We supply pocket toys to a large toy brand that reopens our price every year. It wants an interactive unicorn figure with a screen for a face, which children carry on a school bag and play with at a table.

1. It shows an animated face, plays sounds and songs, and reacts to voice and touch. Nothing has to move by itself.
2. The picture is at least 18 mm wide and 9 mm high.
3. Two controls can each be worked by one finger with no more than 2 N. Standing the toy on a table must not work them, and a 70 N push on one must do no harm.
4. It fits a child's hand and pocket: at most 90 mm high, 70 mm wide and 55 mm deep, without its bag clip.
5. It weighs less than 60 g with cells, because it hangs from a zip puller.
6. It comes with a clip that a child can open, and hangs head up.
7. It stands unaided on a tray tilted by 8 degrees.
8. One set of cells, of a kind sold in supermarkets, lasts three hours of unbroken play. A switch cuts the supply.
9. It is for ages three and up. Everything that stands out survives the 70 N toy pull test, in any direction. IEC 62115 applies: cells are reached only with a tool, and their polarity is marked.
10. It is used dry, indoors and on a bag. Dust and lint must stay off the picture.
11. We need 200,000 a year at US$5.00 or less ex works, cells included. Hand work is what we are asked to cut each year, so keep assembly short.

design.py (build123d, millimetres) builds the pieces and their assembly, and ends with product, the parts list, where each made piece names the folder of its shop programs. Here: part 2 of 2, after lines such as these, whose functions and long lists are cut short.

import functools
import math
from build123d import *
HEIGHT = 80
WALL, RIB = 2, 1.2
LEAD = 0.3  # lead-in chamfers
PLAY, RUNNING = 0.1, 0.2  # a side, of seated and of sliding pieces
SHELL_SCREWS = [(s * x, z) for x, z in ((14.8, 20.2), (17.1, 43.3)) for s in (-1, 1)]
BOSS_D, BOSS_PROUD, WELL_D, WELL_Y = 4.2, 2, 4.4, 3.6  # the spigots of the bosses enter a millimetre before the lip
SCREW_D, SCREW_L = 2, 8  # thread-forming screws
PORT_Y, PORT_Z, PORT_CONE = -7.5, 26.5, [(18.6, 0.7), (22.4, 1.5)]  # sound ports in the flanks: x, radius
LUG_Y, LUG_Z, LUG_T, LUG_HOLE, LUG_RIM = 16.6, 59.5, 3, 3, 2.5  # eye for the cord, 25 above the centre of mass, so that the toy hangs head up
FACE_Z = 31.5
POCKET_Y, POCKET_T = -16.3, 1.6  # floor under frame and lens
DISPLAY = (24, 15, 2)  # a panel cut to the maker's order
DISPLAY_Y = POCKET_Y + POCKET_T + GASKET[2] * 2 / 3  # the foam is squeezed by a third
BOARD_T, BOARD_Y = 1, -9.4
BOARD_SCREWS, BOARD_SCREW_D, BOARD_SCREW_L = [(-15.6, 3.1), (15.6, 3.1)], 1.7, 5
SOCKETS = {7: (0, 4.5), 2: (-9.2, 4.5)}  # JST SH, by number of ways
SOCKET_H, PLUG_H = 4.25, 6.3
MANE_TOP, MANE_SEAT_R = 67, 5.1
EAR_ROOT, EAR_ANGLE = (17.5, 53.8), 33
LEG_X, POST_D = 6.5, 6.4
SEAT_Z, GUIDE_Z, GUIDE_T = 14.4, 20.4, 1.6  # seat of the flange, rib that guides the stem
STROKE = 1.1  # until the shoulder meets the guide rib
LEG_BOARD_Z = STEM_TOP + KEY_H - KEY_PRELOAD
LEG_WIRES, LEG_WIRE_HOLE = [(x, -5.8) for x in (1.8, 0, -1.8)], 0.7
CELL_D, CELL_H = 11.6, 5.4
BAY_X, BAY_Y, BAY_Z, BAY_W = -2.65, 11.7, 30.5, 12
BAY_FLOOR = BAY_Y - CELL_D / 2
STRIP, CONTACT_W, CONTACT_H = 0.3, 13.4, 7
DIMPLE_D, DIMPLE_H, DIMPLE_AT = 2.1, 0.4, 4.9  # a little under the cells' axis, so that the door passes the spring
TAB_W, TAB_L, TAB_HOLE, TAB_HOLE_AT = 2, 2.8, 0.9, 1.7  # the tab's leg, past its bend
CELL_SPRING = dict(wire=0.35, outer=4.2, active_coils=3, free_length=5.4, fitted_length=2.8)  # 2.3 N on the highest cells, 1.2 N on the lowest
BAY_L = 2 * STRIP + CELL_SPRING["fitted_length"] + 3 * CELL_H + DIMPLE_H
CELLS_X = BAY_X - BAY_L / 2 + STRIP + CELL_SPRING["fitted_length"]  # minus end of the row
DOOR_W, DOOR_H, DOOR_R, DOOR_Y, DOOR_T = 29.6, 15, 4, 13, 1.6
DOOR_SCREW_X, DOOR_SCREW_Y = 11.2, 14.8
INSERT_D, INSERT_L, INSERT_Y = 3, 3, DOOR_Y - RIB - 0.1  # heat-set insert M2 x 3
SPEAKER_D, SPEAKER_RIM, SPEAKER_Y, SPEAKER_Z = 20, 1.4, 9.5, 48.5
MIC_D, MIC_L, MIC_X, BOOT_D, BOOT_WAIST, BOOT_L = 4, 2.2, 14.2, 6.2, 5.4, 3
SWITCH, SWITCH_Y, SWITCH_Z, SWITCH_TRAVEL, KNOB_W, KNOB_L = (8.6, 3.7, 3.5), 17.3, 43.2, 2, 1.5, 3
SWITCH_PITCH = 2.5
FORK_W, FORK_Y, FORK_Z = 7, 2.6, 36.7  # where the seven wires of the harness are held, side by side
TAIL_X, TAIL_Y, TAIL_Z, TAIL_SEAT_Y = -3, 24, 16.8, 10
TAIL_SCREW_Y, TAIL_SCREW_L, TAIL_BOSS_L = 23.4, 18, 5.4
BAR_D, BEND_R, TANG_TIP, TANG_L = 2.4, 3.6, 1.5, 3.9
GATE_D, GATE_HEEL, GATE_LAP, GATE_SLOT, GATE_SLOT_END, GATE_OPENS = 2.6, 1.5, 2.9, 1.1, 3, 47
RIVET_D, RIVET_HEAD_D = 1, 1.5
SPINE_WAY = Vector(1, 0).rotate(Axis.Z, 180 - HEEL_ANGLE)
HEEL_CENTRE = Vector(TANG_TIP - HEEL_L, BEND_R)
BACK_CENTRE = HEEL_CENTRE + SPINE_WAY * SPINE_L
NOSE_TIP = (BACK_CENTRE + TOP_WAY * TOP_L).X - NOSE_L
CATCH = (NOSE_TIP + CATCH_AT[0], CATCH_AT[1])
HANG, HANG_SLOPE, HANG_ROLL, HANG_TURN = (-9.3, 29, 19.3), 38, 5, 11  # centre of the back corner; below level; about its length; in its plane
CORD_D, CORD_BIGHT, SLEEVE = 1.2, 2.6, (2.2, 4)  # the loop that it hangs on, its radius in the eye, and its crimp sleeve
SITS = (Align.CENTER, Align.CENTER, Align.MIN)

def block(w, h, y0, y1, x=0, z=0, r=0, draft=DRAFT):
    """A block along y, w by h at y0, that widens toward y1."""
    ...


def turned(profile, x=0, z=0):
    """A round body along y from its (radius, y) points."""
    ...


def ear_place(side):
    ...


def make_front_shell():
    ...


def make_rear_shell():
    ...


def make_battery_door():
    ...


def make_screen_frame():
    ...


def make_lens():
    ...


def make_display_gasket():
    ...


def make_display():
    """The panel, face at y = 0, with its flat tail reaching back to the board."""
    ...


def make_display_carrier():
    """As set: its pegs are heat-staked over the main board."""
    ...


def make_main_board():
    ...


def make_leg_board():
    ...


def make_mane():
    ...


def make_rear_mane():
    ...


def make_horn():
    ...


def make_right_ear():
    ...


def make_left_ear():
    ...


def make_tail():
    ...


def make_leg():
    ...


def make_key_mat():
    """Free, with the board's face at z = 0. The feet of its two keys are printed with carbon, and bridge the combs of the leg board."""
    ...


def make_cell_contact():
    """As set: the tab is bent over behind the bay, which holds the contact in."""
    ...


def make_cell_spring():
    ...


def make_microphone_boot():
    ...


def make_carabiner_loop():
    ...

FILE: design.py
def make_carabiner_gate():
    """With its rivet, and the pin that the nose hooks behind."""
    with BuildPart() as gate:
        with BuildSketch(Plane.YZ.offset(-GATE_HEEL)):
            Circle(GATE_D / 2)
        extrude(amount=GATE_HEEL + NOSE_TIP + GATE_LAP)
        chamfer(gate.edges().filter_by(GeomType.CIRCLE), LEAD)
        Cylinder(RIVET_HEAD_D / 2, GATE_D + LEAD)
        chamfer([face.edge() for face in gate.faces().filter_by(Plane.XY)], 0.1)
        with Locations((0, 0), (NOSE_TIP + GATE_SLOT_END - LEAD, 0)):
            Box(2 * GATE_SLOT_END + LEAD, 2 * GATE_D, GATE_SLOT, mode=Mode.SUBTRACT)
        with Locations((0, 0), CATCH):
            Cylinder(RIVET_D / 2, GATE_SLOT + LEAD)
    return gate.part


def make_cord():
    """Taut from the eye in the rear shell round the carabiner's bar; its ends meet in the sleeve."""
    down = (HELD - LUG).normalized()
    beside_eye, beside_bar = Vector(1, 0, 0), HELD_BAR.cross(down)
    eye_down, bar_r = Vector(0, down.Y, down.Z).normalized(), (BAR_D + CORD_D) / 2 + 0.03
    apex = LUG + eye_down * (LUG_HOLE - CORD_D) / 2
    with BuildPart() as cord:
        with BuildLine() as way:
            eye = ThreePointArc(apex + (eye_down - beside_eye) * CORD_BIGHT, apex, apex + (eye_down + beside_eye) * CORD_BIGHT)
            bar = ThreePointArc(HELD + beside_bar * bar_r, HELD + down * bar_r, HELD - beside_bar * bar_r)
            Spline(eye @ 1, bar @ 0, tangents=(eye % 1, bar % 0))
            back = Spline(bar @ 1, eye @ 0, tangents=(bar % 1, eye % 0), mode=Mode.PRIVATE)
            add([back.edge().trim(0, 0.2), back.edge().trim(0.22, 1)])
        with BuildSketch(Plane(back @ 0.22, z_dir=back % 0.22)):
            Circle(CORD_D / 2)
        sweep(path=Wire(way.edges()))
        with Locations(Plane(back @ 0.21, z_dir=back % 0.21)):
            Cylinder(SLEEVE[0] / 2, SLEEVE[1])
    return cord.part


def pan_screw(d, length, head_d, head_h, tip):
    with BuildPart() as screw:
        with BuildSketch(Plane.XZ):
            Polygon((0, -length), (tip[0], -length), (d / 2, tip[1] - length), (d / 2, 0), (head_d / 2, 0), (head_d / 2, 0.55 * head_h), (0.33 * head_d, head_h), (0, head_h), align=None)
        revolve(axis=Axis.Z)
        with BuildSketch(Plane.XY.offset(head_h)):
            Rectangle(d, 0.25 * d)
            Rectangle(0.25 * d, d)
        extrude(amount=-0.5 * head_h, mode=Mode.SUBTRACT)
    return screw.part


def tapping_screw(d, length):
    return pan_screw(d, length, 1.9 * d, 0.83 * d, (0.1 * d, 0.8 * d))


def make_shell_screw():
    return tapping_screw(SCREW_D, SCREW_L)


def make_tail_screw():
    return tapping_screw(SCREW_D, TAIL_SCREW_L)


def make_board_screw():
    return tapping_screw(BOARD_SCREW_D, BOARD_SCREW_L)


def make_door_screw():
    return pan_screw(2, 6, 4, 1.6, (0.75, 0.25))


def make_door_insert():
    with BuildPart() as insert:
        with BuildSketch():
            Circle(INSERT_D / 2)
            Circle(1, mode=Mode.SUBTRACT)
        extrude(amount=-INSERT_L)
    return insert.part


def make_retaining_washer():
    with BuildPart() as washer:
        with BuildSketch():
            Circle(2)
            Circle(1, mode=Mode.SUBTRACT)
        extrude(amount=0.5)
    return washer.part


def make_cell():
    """Minus cap at z = 0."""
    with BuildPart() as cell:
        Cylinder(4.5, 0.3, align=SITS)
        with Locations((0, 0, 0.3)):
            Cylinder(CELL_D / 2, CELL_H - 0.3, align=SITS)
        fillet(cell.edges().filter_by(GeomType.CIRCLE).filter_by(lambda e: e.radius > 5), 0.3)
    return cell.part


def make_speaker():
    """Face at y = 0, magnet and two solder tags behind."""
    r = SPEAKER_D / 2
    with BuildPart() as speaker:
        add(turned([(3, -0.7), (r - 1.2, -0.3), (r - 1.2, 0), (r, 0), (r, -SPEAKER_RIM), (6.2, -SPEAKER_RIM - 0.4), (5.5, -SPEAKER_RIM - 0.4), (5.5, -3.3), (5.2, -3.6)]))
        add([block(1.6, 2, -1, -2, x, -7.4, draft=0) for x in (-1.5, 1.5)])
    return speaker.part


def make_microphone():
    with BuildPart() as microphone:
        Cylinder(MIC_D / 2, MIC_L, align=SITS)
        chamfer(microphone.edges().filter_by(GeomType.CIRCLE), 0.15)
    return microphone.part


def make_power_switch():
    """Face at y = 0, three cropped pins behind."""
    with BuildPart() as switch:
        add(block(*SWITCH[:2], 0, -SWITCH[2], draft=0))
        add(block(KNOB_W + SWITCH_TRAVEL, KNOB_W + PLAY, 0, -1.5, draft=0), mode=Mode.SUBTRACT)
        add([block(0.5, 0.3, -SWITCH[2], -SWITCH[2] - 2, x, draft=0) for x in (-SWITCH_PITCH, 0, SWITCH_PITCH)])
    return switch.part


def make_power_slider():
    with BuildPart() as slider:
        add(block(KNOB_W, KNOB_W, -1.5, KNOB_L, draft=0))
        chamfer(slider.faces().sort_by(Axis.Y)[-1].edges(), 0.2)
    return slider.part


def socket(ways):
    """JST SH top-entry header; a rib at one side keys the plug."""
    with BuildPart() as part:
        Box(ways + 2, 2.9, SOCKET_H, align=SITS)
        add(plug(ways, 0), mode=Mode.SUBTRACT)
    return part.part


def plug(ways, tight=0.04):
    with BuildPart() as part:
        with Locations((0, 0, 1.3)):
            Box(ways + 1 + tight, 1.9 + tight, PLUG_H - 1.3, align=SITS)
            with Locations(((ways + 1) / 2, 0.95, 0)):
                Box(1, 0.8, SOCKET_H - 1.3, align=SITS, mode=Mode.SUBTRACT)
        with Locations((0, 0, SOCKET_H)):
            Box(ways + 2, 2.8, PLUG_H - SOCKET_H, align=SITS)
    return part.part


def make_harness_socket():
    return socket(7)


def make_harness_plug():
    return plug(7)


def make_microphone_socket():
    return socket(2)


def make_microphone_plug():
    return plug(2)


# ---------------------------------------------------------------- places

def facing(origin, z_dir, x_dir):
    return Plane(origin, x_dir=x_dir, z_dir=z_dir).location


def rearward(x, y, z):
    return facing((x, y, z), (0, 1, 0), (-1, 0, 0))


def forward(x, y, z):
    return facing((x, y, z), (0, -1, 0), (1, 0, 0))


def carabiner_plane():
    down = Vector(-1, 0, 0).rotate(Axis.Y, -HANG_SLOPE)
    back = Vector(0, 1, 0).rotate(Axis((0, 0, 0), down), HANG_ROLL)
    c, s = math.cos(math.radians(HANG_TURN)), math.sin(math.radians(HANG_TURN))
    u, v = -down * c - back * s, down * s - back * c
    return Plane(Vector(HANG) - u * BACK_CENTRE.X - v * BACK_CENTRE.Y, x_dir=u, z_dir=u.cross(v))


HANGER, LUG = carabiner_plane(), Vector(0, LUG_Y, LUG_Z)
HELD_BAR = HANGER.z_dir.cross(LUG - HANG).normalized()  # where the cord holds it, the bar lies square to the pull
HELD = HELD_BAR.cross(HANGER.z_dir) * BEND_R + HANG

if __name__ == "__main__":
    leg, contact, cell, shell_screw, board_screw = make_leg(), make_cell_contact(), make_cell(), make_shell_screw(), make_board_screw()
    legs_x = (-LEG_X, LEG_X)
    on_board = lambda x, y: rearward(-x, BOARD_Y + BOARD_T, FACE_Z + y)
    at_microphone = facing((MIC_X, PORT_Y, PORT_Z), (1, 0, 0), (0, 1, 0))
    assembly = Compound(children=[
        Pos() * make_front_shell(),  # Front shell-1
        Pos() * make_rear_shell(),  # Rear shell-1
        Pos() * make_screen_frame(),  # Screen frame-1
        Pos() * make_lens(),  # Lens-1
        Pos() * make_mane(),  # Mane-1
        Pos() * make_rear_mane(),  # Rear mane-1
        Pos(0, 0, MANE_TOP) * make_horn(),  # Horn-1
        ear_place(1) * make_right_ear(),  # Right ear-1
        ear_place(-1) * make_left_ear(),  # Left ear-1
        *[Pos(x, 0, 0) * leg for x in legs_x],  # Leg
        Pos(0, 0, LEG_BOARD_Z) * Rot(0, 180, 0) * make_key_mat(),  # Key mat-1
        Pos(0, 0, LEG_BOARD_Z + BOARD_T) * Rot(0, 180, 0) * make_leg_board(),  # Leg board-1
        rearward(0, POCKET_Y + POCKET_T, FACE_Z) * make_display_gasket(),  # Display gasket-1
        Pos(0, DISPLAY_Y, FACE_Z) * make_display(),  # Display-1
        Pos(0, DISPLAY_Y + DISPLAY[2], FACE_Z) * make_display_carrier(),  # Display carrier-1
        rearward(0, BOARD_Y, FACE_Z) * make_main_board(),  # Main board-1
        *[on_board(*at) * board_screw for at in BOARD_SCREWS],  # Board screw
        on_board(*SOCKETS[7]) * make_harness_socket(),  # Harness socket-1
        on_board(*SOCKETS[7]) * make_harness_plug(),  # Harness plug-1
        on_board(*SOCKETS[2]) * make_microphone_socket(),  # Microphone socket-1
        on_board(*SOCKETS[2]) * make_microphone_plug(),  # Microphone plug-1
        at_microphone * make_microphone_boot(),  # Microphone boot-1
        at_microphone * make_microphone(),  # Microphone-1
        Pos(0, SPEAKER_Y, SPEAKER_Z) * make_speaker(),  # Speaker-1
        Pos(0, SWITCH_Y, SWITCH_Z) * make_power_switch(),  # Power switch-1
        Pos(SWITCH_TRAVEL / 2, SWITCH_Y, SWITCH_Z) * make_power_slider(),  # Power slider-1
        *[facing((BAY_X + s * BAY_L / 2, BAY_FLOOR, BAY_Z), (-s, 0, 0), (0, 1, 0)) * contact for s in (-1, 1)],  # Cell contact
        facing((CELLS_X - CELL_SPRING["fitted_length"], BAY_FLOOR + DIMPLE_AT, BAY_Z), (1, 0, 0), (0, 1, 0)) * make_cell_spring(),  # Cell spring-1
        *[facing((CELLS_X + k * CELL_H, BAY_Y, BAY_Z), (1, 0, 0), (0, 1, 0)) * cell for k in range(3)],  # Cell
        Pos() * make_battery_door(),  # Battery door-1
        rearward(DOOR_SCREW_X, DOOR_SCREW_Y, BAY_Z) * make_door_screw(),  # Door screw-1
        rearward(DOOR_SCREW_X, DOOR_Y + 0.05, BAY_Z) * make_retaining_washer(),  # Retaining washer-1
        forward(DOOR_SCREW_X, INSERT_Y - INSERT_L, BAY_Z) * make_door_insert(),  # Door insert-1
        *[rearward(x, WELL_Y, z) * shell_screw for x, z in SHELL_SCREWS],  # Shell screw
        Pos(TAIL_X, TAIL_Y, TAIL_Z) * make_tail(),  # Tail-1
        rearward(TAIL_X, TAIL_SCREW_Y, TAIL_Z) * make_tail_screw(),  # Tail screw-1
        HANGER.location * make_carabiner_loop(),  # Carabiner loop-1
        HANGER.location * make_carabiner_gate(),  # Carabiner gate-1
        Pos() * make_cord(),  # Cord-1
    ])

    X, Y, Z = Vector(1, 0, 0), Vector(0, 1, 0), Vector(0, 0, 1)
    on_hanger = HANGER.from_local_coords
    plug_pin = lambda ways, n: Vector(-SOCKETS[ways][0] + (ways + 1) / 2 - n, BOARD_Y + BOARD_T + PLUG_H, FACE_Z + SOCKETS[ways][1])
    contact_tab = lambda s: Vector(BAY_X + s * (BAY_L / 2 + STRIP + TAB_HOLE_AT), BAY_FLOOR - RIB - 1.5 * STRIP, BAY_Z)
    switch_pin = lambda x: Vector(x, SWITCH_Y - SWITCH[2] - 1.6, SWITCH_Z)
    slack = lambda n: [*(((4 - n, y, z), way) for y, z, way in ((FORK_Y, FORK_Z - 1.1, Z), (FORK_Y, 52, Z), (-0.4, 55, -Y), (-3.4, 52, -Z), (-3.4, 47, -Z), (0.2, 38.4, -Z))), (plug_pin(7, n), -Y)]
    round_fork = lambda n: [((6.4 + n, FORK_Y, FORK_Z - 1.1), -Z), ((5.2, FORK_Y, FORK_Z - 2.3 - n), -X), *slack(n)]
    wire = lambda colour, *way: {"d": 0.7, "finish": f"{colour} plastic", "through": [["body", list(p), list(Vector(d).normalized())] for p, d in way]}
    put = lambda *copies, way, travel=30: {"put": list(copies), "from": list(way), "travel": travel}
    moulded = lambda folder, material, finish: {"folder": folder, "material": material, "finish": finish}
    sides = {"left": 1, "right": 2}
    WHITE, PINK, PURPLE = "#f4f4f4 plastic", "#de3474 plastic", "#4c2e7a paint"
    CLIP = "key-ring carabiner 38 mm with hooked nose and sprung gate (spring and pusher pin inside), opens at 3 N, holds 100 N"
    SLIDE = "slide switch SS12D00G3 with detent, travel 2 mm, 30 V 0.3 A"

    product = {
        "name": "Beep Boop unicorn, interactive pocket robot",
        "yearly": 200000,
        # Left and right are as seen from the front
        "pieces": {
            "Front shell": moulded("front_shell", "ABS", WHITE),
            "Rear shell": moulded("rear_shell", "ABS", WHITE),
            "Battery door": moulded("battery_door", "ABS", WHITE),
            "Screen frame": moulded("screen_frame", "ABS", "#7cb06c plastic"),
            "Lens": moulded("lens", "PC", "#08080c plastic"),  # smoked: the lit display shows through it
            "Mane": moulded("mane", "ABS", PINK),
            "Rear mane": moulded("rear_mane", "ABS", PINK),
            "Horn": moulded("horn", "ABS", PURPLE),
            "Right ear": moulded("right_ear", "PC", WHITE),
            "Left ear": moulded("left_ear", "PC", WHITE),
            "Tail": moulded("tail", "ABS", WHITE),
            "Leg": moulded("leg", "PC", PURPLE),  # in a water-based paint, which doesn't craze it
            "Display carrier": {**moulded("display_carrier", "ABS", "black plastic"), "set": True},
            "Key mat": moulded("key_mat", "silicone", "grey rubber"),
            "Microphone boot": moulded("microphone_boot", "silicone", "black rubber"),
            "Display gasket": {"folder": "display_gasket", "material": "foam", "finish": "black foam"},
            "Cell spring": {"folder": "cell_spring", "material": "spring steel", "finish": "nickel"},
            "Cell contact": {"folder": "cell_contact", "material": "brass C260", "finish": "nickel", "set": True},
            "Main board": {"folder": "main_board", "material": "FR4", "finish": "green plastic"},
            "Leg board": {"folder": "leg_board", "material": "FR4", "finish": "green plastic"},
            "Carabiner loop": {"bought": CLIP, "material": "aluminium 6061-T6", "finish": "#c486c8 anodised aluminium", "grams": 0.85},
            "Carabiner gate": {"bought": CLIP, "material": "aluminium 6061-T6", "finish": "aluminium", "grams": 0.25},
            "Cord": {"bought": f"braided polyester cord {CORD_D} mm with crimp sleeve, breaks at 300 N", "material": "polyester cord", "finish": "white fabric", "grams": 0.2},
            "Shell screw": {"bought": f"TAPPING {SCREW_D}x{SCREW_L}"},
            "Tail screw": {"bought": f"TAPPING {SCREW_D}x{TAIL_SCREW_L}"},
            "Board screw": {"bought": f"TAPPING {BOARD_SCREW_D}x{BOARD_SCREW_L}"},
            "Door screw": {"bought": "ISO7045 M2x6"},
            "Door insert": {"bought": f"INSERT M2x{INSERT_L}"},
            "Retaining washer": {"bought": "nylon retaining washer for a captive M2 screw, 4 x 0.5", "material": "PA6", "finish": "white plastic", "grams": 0.01},
            "Cell": {"bought": "LR44 alkaline button cell 1.5 V 130 mAh", "material": "steel", "finish": "nickel", "grams": 1.95},
            "Display": {"bought": "colour TFT display 0.9 inch 128 x 64, SPI, 2.8 V 2 mA, LED backlight 6 mA, 9-way flat tail", "material": "glass", "finish": "black glass", "grams": 1.5},
            "Speaker": {"bought": "film-cone speaker 20 mm 32 ohm 0.25 W", "material": "steel", "finish": "zinc steel", "grams": 2.4},
            "Microphone": {"bought": "electret microphone 4 x 2.2, 2.8 V 0.3 mA", "material": "aluminium", "finish": "aluminium", "grams": 0.1},
            "Power switch": {"bought": SLIDE, "material": "steel", "finish": "nickel", "grams": 0.3},
            "Power slider": {"bought": SLIDE, "material": "acetal (POM)", "finish": "black plastic", "grams": 0.03},
            "Harness socket": {"bought": "JST SH header BM07B-SRSS-TB, 7 ways, 1 A", "material": "PA6", "finish": "#e8e0c8 plastic", "grams": 0.15},
            "Harness plug": {"bought": "JST SH keyed plug SHR-07V-S, 7 ways, 1 A", "material": "PBT-GF30", "finish": "white plastic", "grams": 0.1},
            "Microphone socket": {"bought": "JST SH header BM02B-SRSS-TB, 2 ways, 1 A", "material": "PA6", "finish": "#e8e0c8 plastic", "grams": 0.07},
            "Microphone plug": {"bought": "JST SH keyed plug SHR-02V-S, 2 ways, 1 A", "material": "PBT-GF30", "finish": "white plastic", "grams": 0.04},
        },
        "bodies": {
            "body": ["Rear shell-1", "Front shell-1"],
            **{f"{side} leg": [f"Leg-{n}"] for side, n in sides.items()},
            "slider": ["Power slider-1"],
            "carabiner": ["Carabiner loop-1"],
            "gate": ["Carabiner gate-1"],
        },
        "joins": [
            ["Screen frame-1", "Front shell-1", "glue"],
            ["Mane-1", "Front shell-1", "glue"], ["Rear mane-1", "Rear shell-1", "glue"],  # each half is cemented all over to its own shell, so the shells part at their screws
            ["Speaker-1", "Rear shell-1", "glue"], ["Power switch-1", "Rear shell-1", "glue"],
            ["Display gasket-1", "Front shell-1", "glue"], ["Display-1", "Display carrier-1", "glue"],  # each by its own adhesive back
            ["Display carrier-1", "Main board-1", "stake"], ["Key mat-1", "Leg board-1", "snap"], ["Cord-1", "Rear shell-1", "linked"],
            ["Door insert-1", "Rear shell-1", "press"],  # knurled, and melted in
            ["Microphone-1", "Microphone boot-1", "press"],
            ["Display-1", "Main board-1", "solder"], ["Harness socket-1", "Main board-1", "solder"], ["Microphone socket-1", "Main board-1", "solder"],
            ["Cell spring-1", "Cell contact-1", "solder"],
            ["Harness plug-1", "Harness socket-1", "press"], ["Microphone plug-1", "Microphone socket-1", "press"],  # friction locks that a hand parts
        ],
        "joints": [
            *({"name": f"{side} leg", "type": "slide", "on": "body", "moves": f"{side} leg", "at": [legs_x[n - 1], 0, SEAT_Z], "axis": Z, "range": [0, STROKE]} for side, n in sides.items()),
            {"name": "power", "type": "slide", "on": "body", "moves": "slider", "at": [SWITCH_TRAVEL / 2, SWITCH_Y, SWITCH_Z], "axis": X, "range": [-SWITCH_TRAVEL, 0], "holds_by": ["Power switch-1", "Power slider-1"]},
            {"name": "swing", "type": "hinge", "on": "body", "moves": "carabiner", "at": HELD, "axis": -HELD_BAR, "slack": True, "holds_by": "hand"},
            {"name": "gate", "type": "hinge", "on": "carabiner", "moves": "gate", "at": HANGER.origin, "axis": HANGER.z_dir, "range": [0, GATE_OPENS]},
        ],
        "drives": [],  # it has no motor: a hand works every joint
        "stops": [
            *({"joint": f"{side} leg", "at": at, "between": [f"Leg-{n}", "Rear shell-1"]} for side, n in sides.items() for at in (0, STROKE)),
            *({"joint": "power", "at": at, "between": ["Power slider-1", "Power switch-1"]} for at in (-SWITCH_TRAVEL, 0)),
            *({"joint": "gate", "at": at, "between": ["Carabiner gate-1", "Carabiner loop-1"]} for at in (0, GATE_OPENS)),
        ],
        "bends": [["Key mat-1", f"Leg-{n}"] for n in sides.values()],  # its domes are the legs' return springs
        # Rails. VBAT: 4.5 V from three LR44, through the slide switch to harness way 1, the resettable fuse F1 and Q4, which blocks cells that are put in backward;
        # way 7 is the return. With 100 uF it feeds the amplifier, the backlight (6 mA) and the regulator: 13 mA silent, 33 mA in the loudest tone, 15 mA over a game.
        # +2V8: from the MCP1700, 7 mA, for the controller (from 2 V), the flash memory (from 1.65 V) and the display (from 2.5 V, by its flat tail).
        # Cells worn to 1.2 V and 5 ohm each still give 3.1 V in the loudest tone, so that this rail holds; three hours take 45 of their 130 mAh.
        # Speaker: class-D bridge U3, 45 mW at most, shut down between sounds, harness ways 2 and 3. Leg keys: two controller inputs, ways 4 and 6, common on way 5.
        # Microphone: transistor stage, its own plug; a controller pin feeds both with 2.8 V and 0.4 mA, and is low while the toy sleeps.
        # Nothing is driven, so there is no stop circuit; the slide switch cuts everything.
        # The harness is glued into its fork. From there to the plug it is a flat ribbon of 45 mm, creased so that it folds up into the middle of the head, clear of lip and bosses.
        # A drop of hot glue relieves each soldered end; it isn't drawn
        "cables": [
            wire("red", (contact_tab(1), (0.3, -0.3, 1)), ((11, 3.6, 38.5), (0.1, 0.3, 1)), ((11.4, 8.8, 42.2), (0, 1, 0.3)), ((8, 12.2, 42.7), -X), (switch_pin(SWITCH_PITCH), -X)),
            wire("red", (switch_pin(0), (1, 0, 0.8)), ((2.6, 12.4, 44.2), X), ((8.4, 12.6, 43.7), X), ((12, 9, 43), (0, -1, -0.2)), ((9.4, 2.4, 42), (-1, -0.3, -0.7)), *round_fork(1)),
            *(wire("yellow", ((x, SPEAKER_Y - 2, SPEAKER_Z - 7.4), -Y), ((5, 4.4, 38.6 + n), X), *round_fork(n)) for x, n in ((1.5, 2), (-1.5, 3))),
            *(wire(colour, ((x, y, LEG_BOARD_Z + BOARD_T), Z), ((x / 2 - 0.8, -2, 30.9), Y), *slack(n)) for colour, (x, y), n in zip(("blue", "black", "green"), LEG_WIRES, (4, 5, 6))),
            wire("black", (contact_tab(-1), (0.3, -0.5, 1)), ((-11, FORK_Y, 33.2), X), ((-5.3, FORK_Y, 33.2), X), *slack(7)),
            *(wire(colour, ((MIC_X, PORT_Y + 0.3, PORT_Z - 0.5 + dz), -X), ((12.2, -4.6, 25.7 + dz), Y), ((13.6, 1 - dz, 27.6), (0.2, 0.6, 1)), ((12.4 + dz, 1.6, 33.4), (-0.5, 0, 1)), (plug_pin(2, n), -Y))
              for colour, dz, n in (("red", 0.4, 1), ("black", -0.4, 2))),
        ],
        "order": [
            {"put": ["Rear shell-1"]},
            put("Door insert-1", way=-Y),
            {"group": "minus contact", "steps": [{"put": ["Cell contact-1"]}, put("Cell spring-1", way=X, travel=8)]},
            put("@minus contact", way=Y),
            put("Cell contact-2", way=Y),
            put("Power switch-1", "Power slider-1", way=-Y),
            put("Speaker-1", way=-Y),
            {"group": "leg keys", "steps": [{"put": ["Leg board-1"]}, put("Key mat-1", way=-Z, travel=10)]},
            put("@leg keys", way=-Y),
            put("Rear mane-1", way=Z, travel=20),
            put("Leg-1", "Leg-2", way=-Y),
            put("Right ear-1", "Left ear-1", "Horn-1", way=-Y),
            {"group": "face", "steps": [
                {"put": ["Front shell-1"]},
                put("Mane-1", way=Z, travel=20),
                put("Lens-1", way=-Y, travel=15),
                put("Screen frame-1", way=-Y, travel=15),
                put("Display gasket-1", way=Y),
                {"group": "electronics", "steps": [{"put": ["Main board-1"]}, put("Harness socket-1", "Microphone socket-1", way=Y, travel=10), put("Display carrier-1", way=-Y, travel=10), put("Display-1", way=-Y, travel=10)]},
                put("@electronics", way=Y),
                put("Board screw-1", "Board screw-2", way=Y),
                {"group": "booted microphone", "steps": [{"put": ["Microphone boot-1"]}, put("Microphone-1", way=-X, travel=10)]},
                put("@booted microphone", way=Y),
                put("Harness plug-1", "Microphone plug-1", way=Y, travel=15)]},  # the harness plug hangs on the rear shell's wires, with the halves side by side
            put("@face", way=-Y),
            put(*(f"Shell screw-{n}" for n in (1, 2, 3, 4)), way=Y),
            *(put(f"Cell-{n}", way=Y, travel=20) for n in (1, 3, 2)),
            {"group": "door", "steps": [{"put": ["Battery door-1"]}, put("Retaining washer-1", way=-Y, travel=5)]},
            {"put": ["@door"], "turn": {"at": [-DOOR_W / 2, DOOR_Y + 2.5, BAY_Z], "axis": Z, "angle": 20}, "path": [Vector(2, 1, 0), Y * 15]},
            put("Door screw-1", way=Y, travel=15),
            put("Tail-1", way=Y),
            put("Tail screw-1", way=Y),
            put("Carabiner loop-1", "Carabiner gate-1", way=Y),
            {"put": ["Cord-1"], "in_place": "threaded"},
        ],
        "show": [
            {"move": {"power": -SWITCH_TRAVEL}, "seconds": 0.4}, {"move": {"power": 0}, "seconds": 0.4}, {"light": True, "seconds": 0.6},
            {"move": {"left leg": STROKE}, "seconds": 0.4}, {"move": {"left leg": 0, "right leg": STROKE}, "seconds": 0.5}, {"move": {"right leg": 0}, "seconds": 0.4},
            {"move": {"left leg": STROKE, "right leg": STROKE}, "seconds": 0.5}, {"move": {"left leg": 0, "right leg": 0}, "seconds": 0.4},
            {"move": {"swing": 25}, "seconds": 0.7}, {"move": {"gate": GATE_OPENS}, "seconds": 0.6}, {"move": {"gate": 0}, "seconds": 0.4}, {"move": {"swing": 0}, "seconds": 0.7},
        ],
        "spec": {
            "size": [None, None, HEIGHT],
            "grams": 50,
            "volts": 4.5,
            "run_hours": 3,
            "work": [{"drive": f"{side} leg", "by": "finger", "out": f"{side} leg", "travel": STROKE, "newtons": 1.7} for side in sides],
            # The pull test for toys, 70 N along and across each thing that stands out, and a thumb on a leg's stop
            "loads": [*({"on": "Horn-1", "newtons": 70, "way": way} for way in (Z, Y)),
                      *({"on": "Right ear-1", "newtons": 70, "way": way} for way in (X.rotate(Axis.Y, -EAR_ANGLE), Y)),
                      *({"on": "Leg-1", "newtons": 70, "way": way, "at": [-LEG_X, 0, 4]} for way in (-Z, Y)),
                      *({"on": "Tail-1", "newtons": 70, "way": way, "at": [TAIL_X, TAIL_Y, TAIL_Z - 4]} for way in (Y, -Z)),
                      *({"on": "Rear shell-1", "newtons": 70, "way": way, "at": LUG} for way in (Z, Y, X)),
                      {"on": "Carabiner loop-1", "newtons": 70, "way": (on_hanger(HEEL_CENTRE) - HANG).normalized(), "at": on_hanger(HEEL_CENTRE - SPINE_WAY * BEND_R)},
                      {"joint": "left leg", "newtons": 70}],
        },
    }
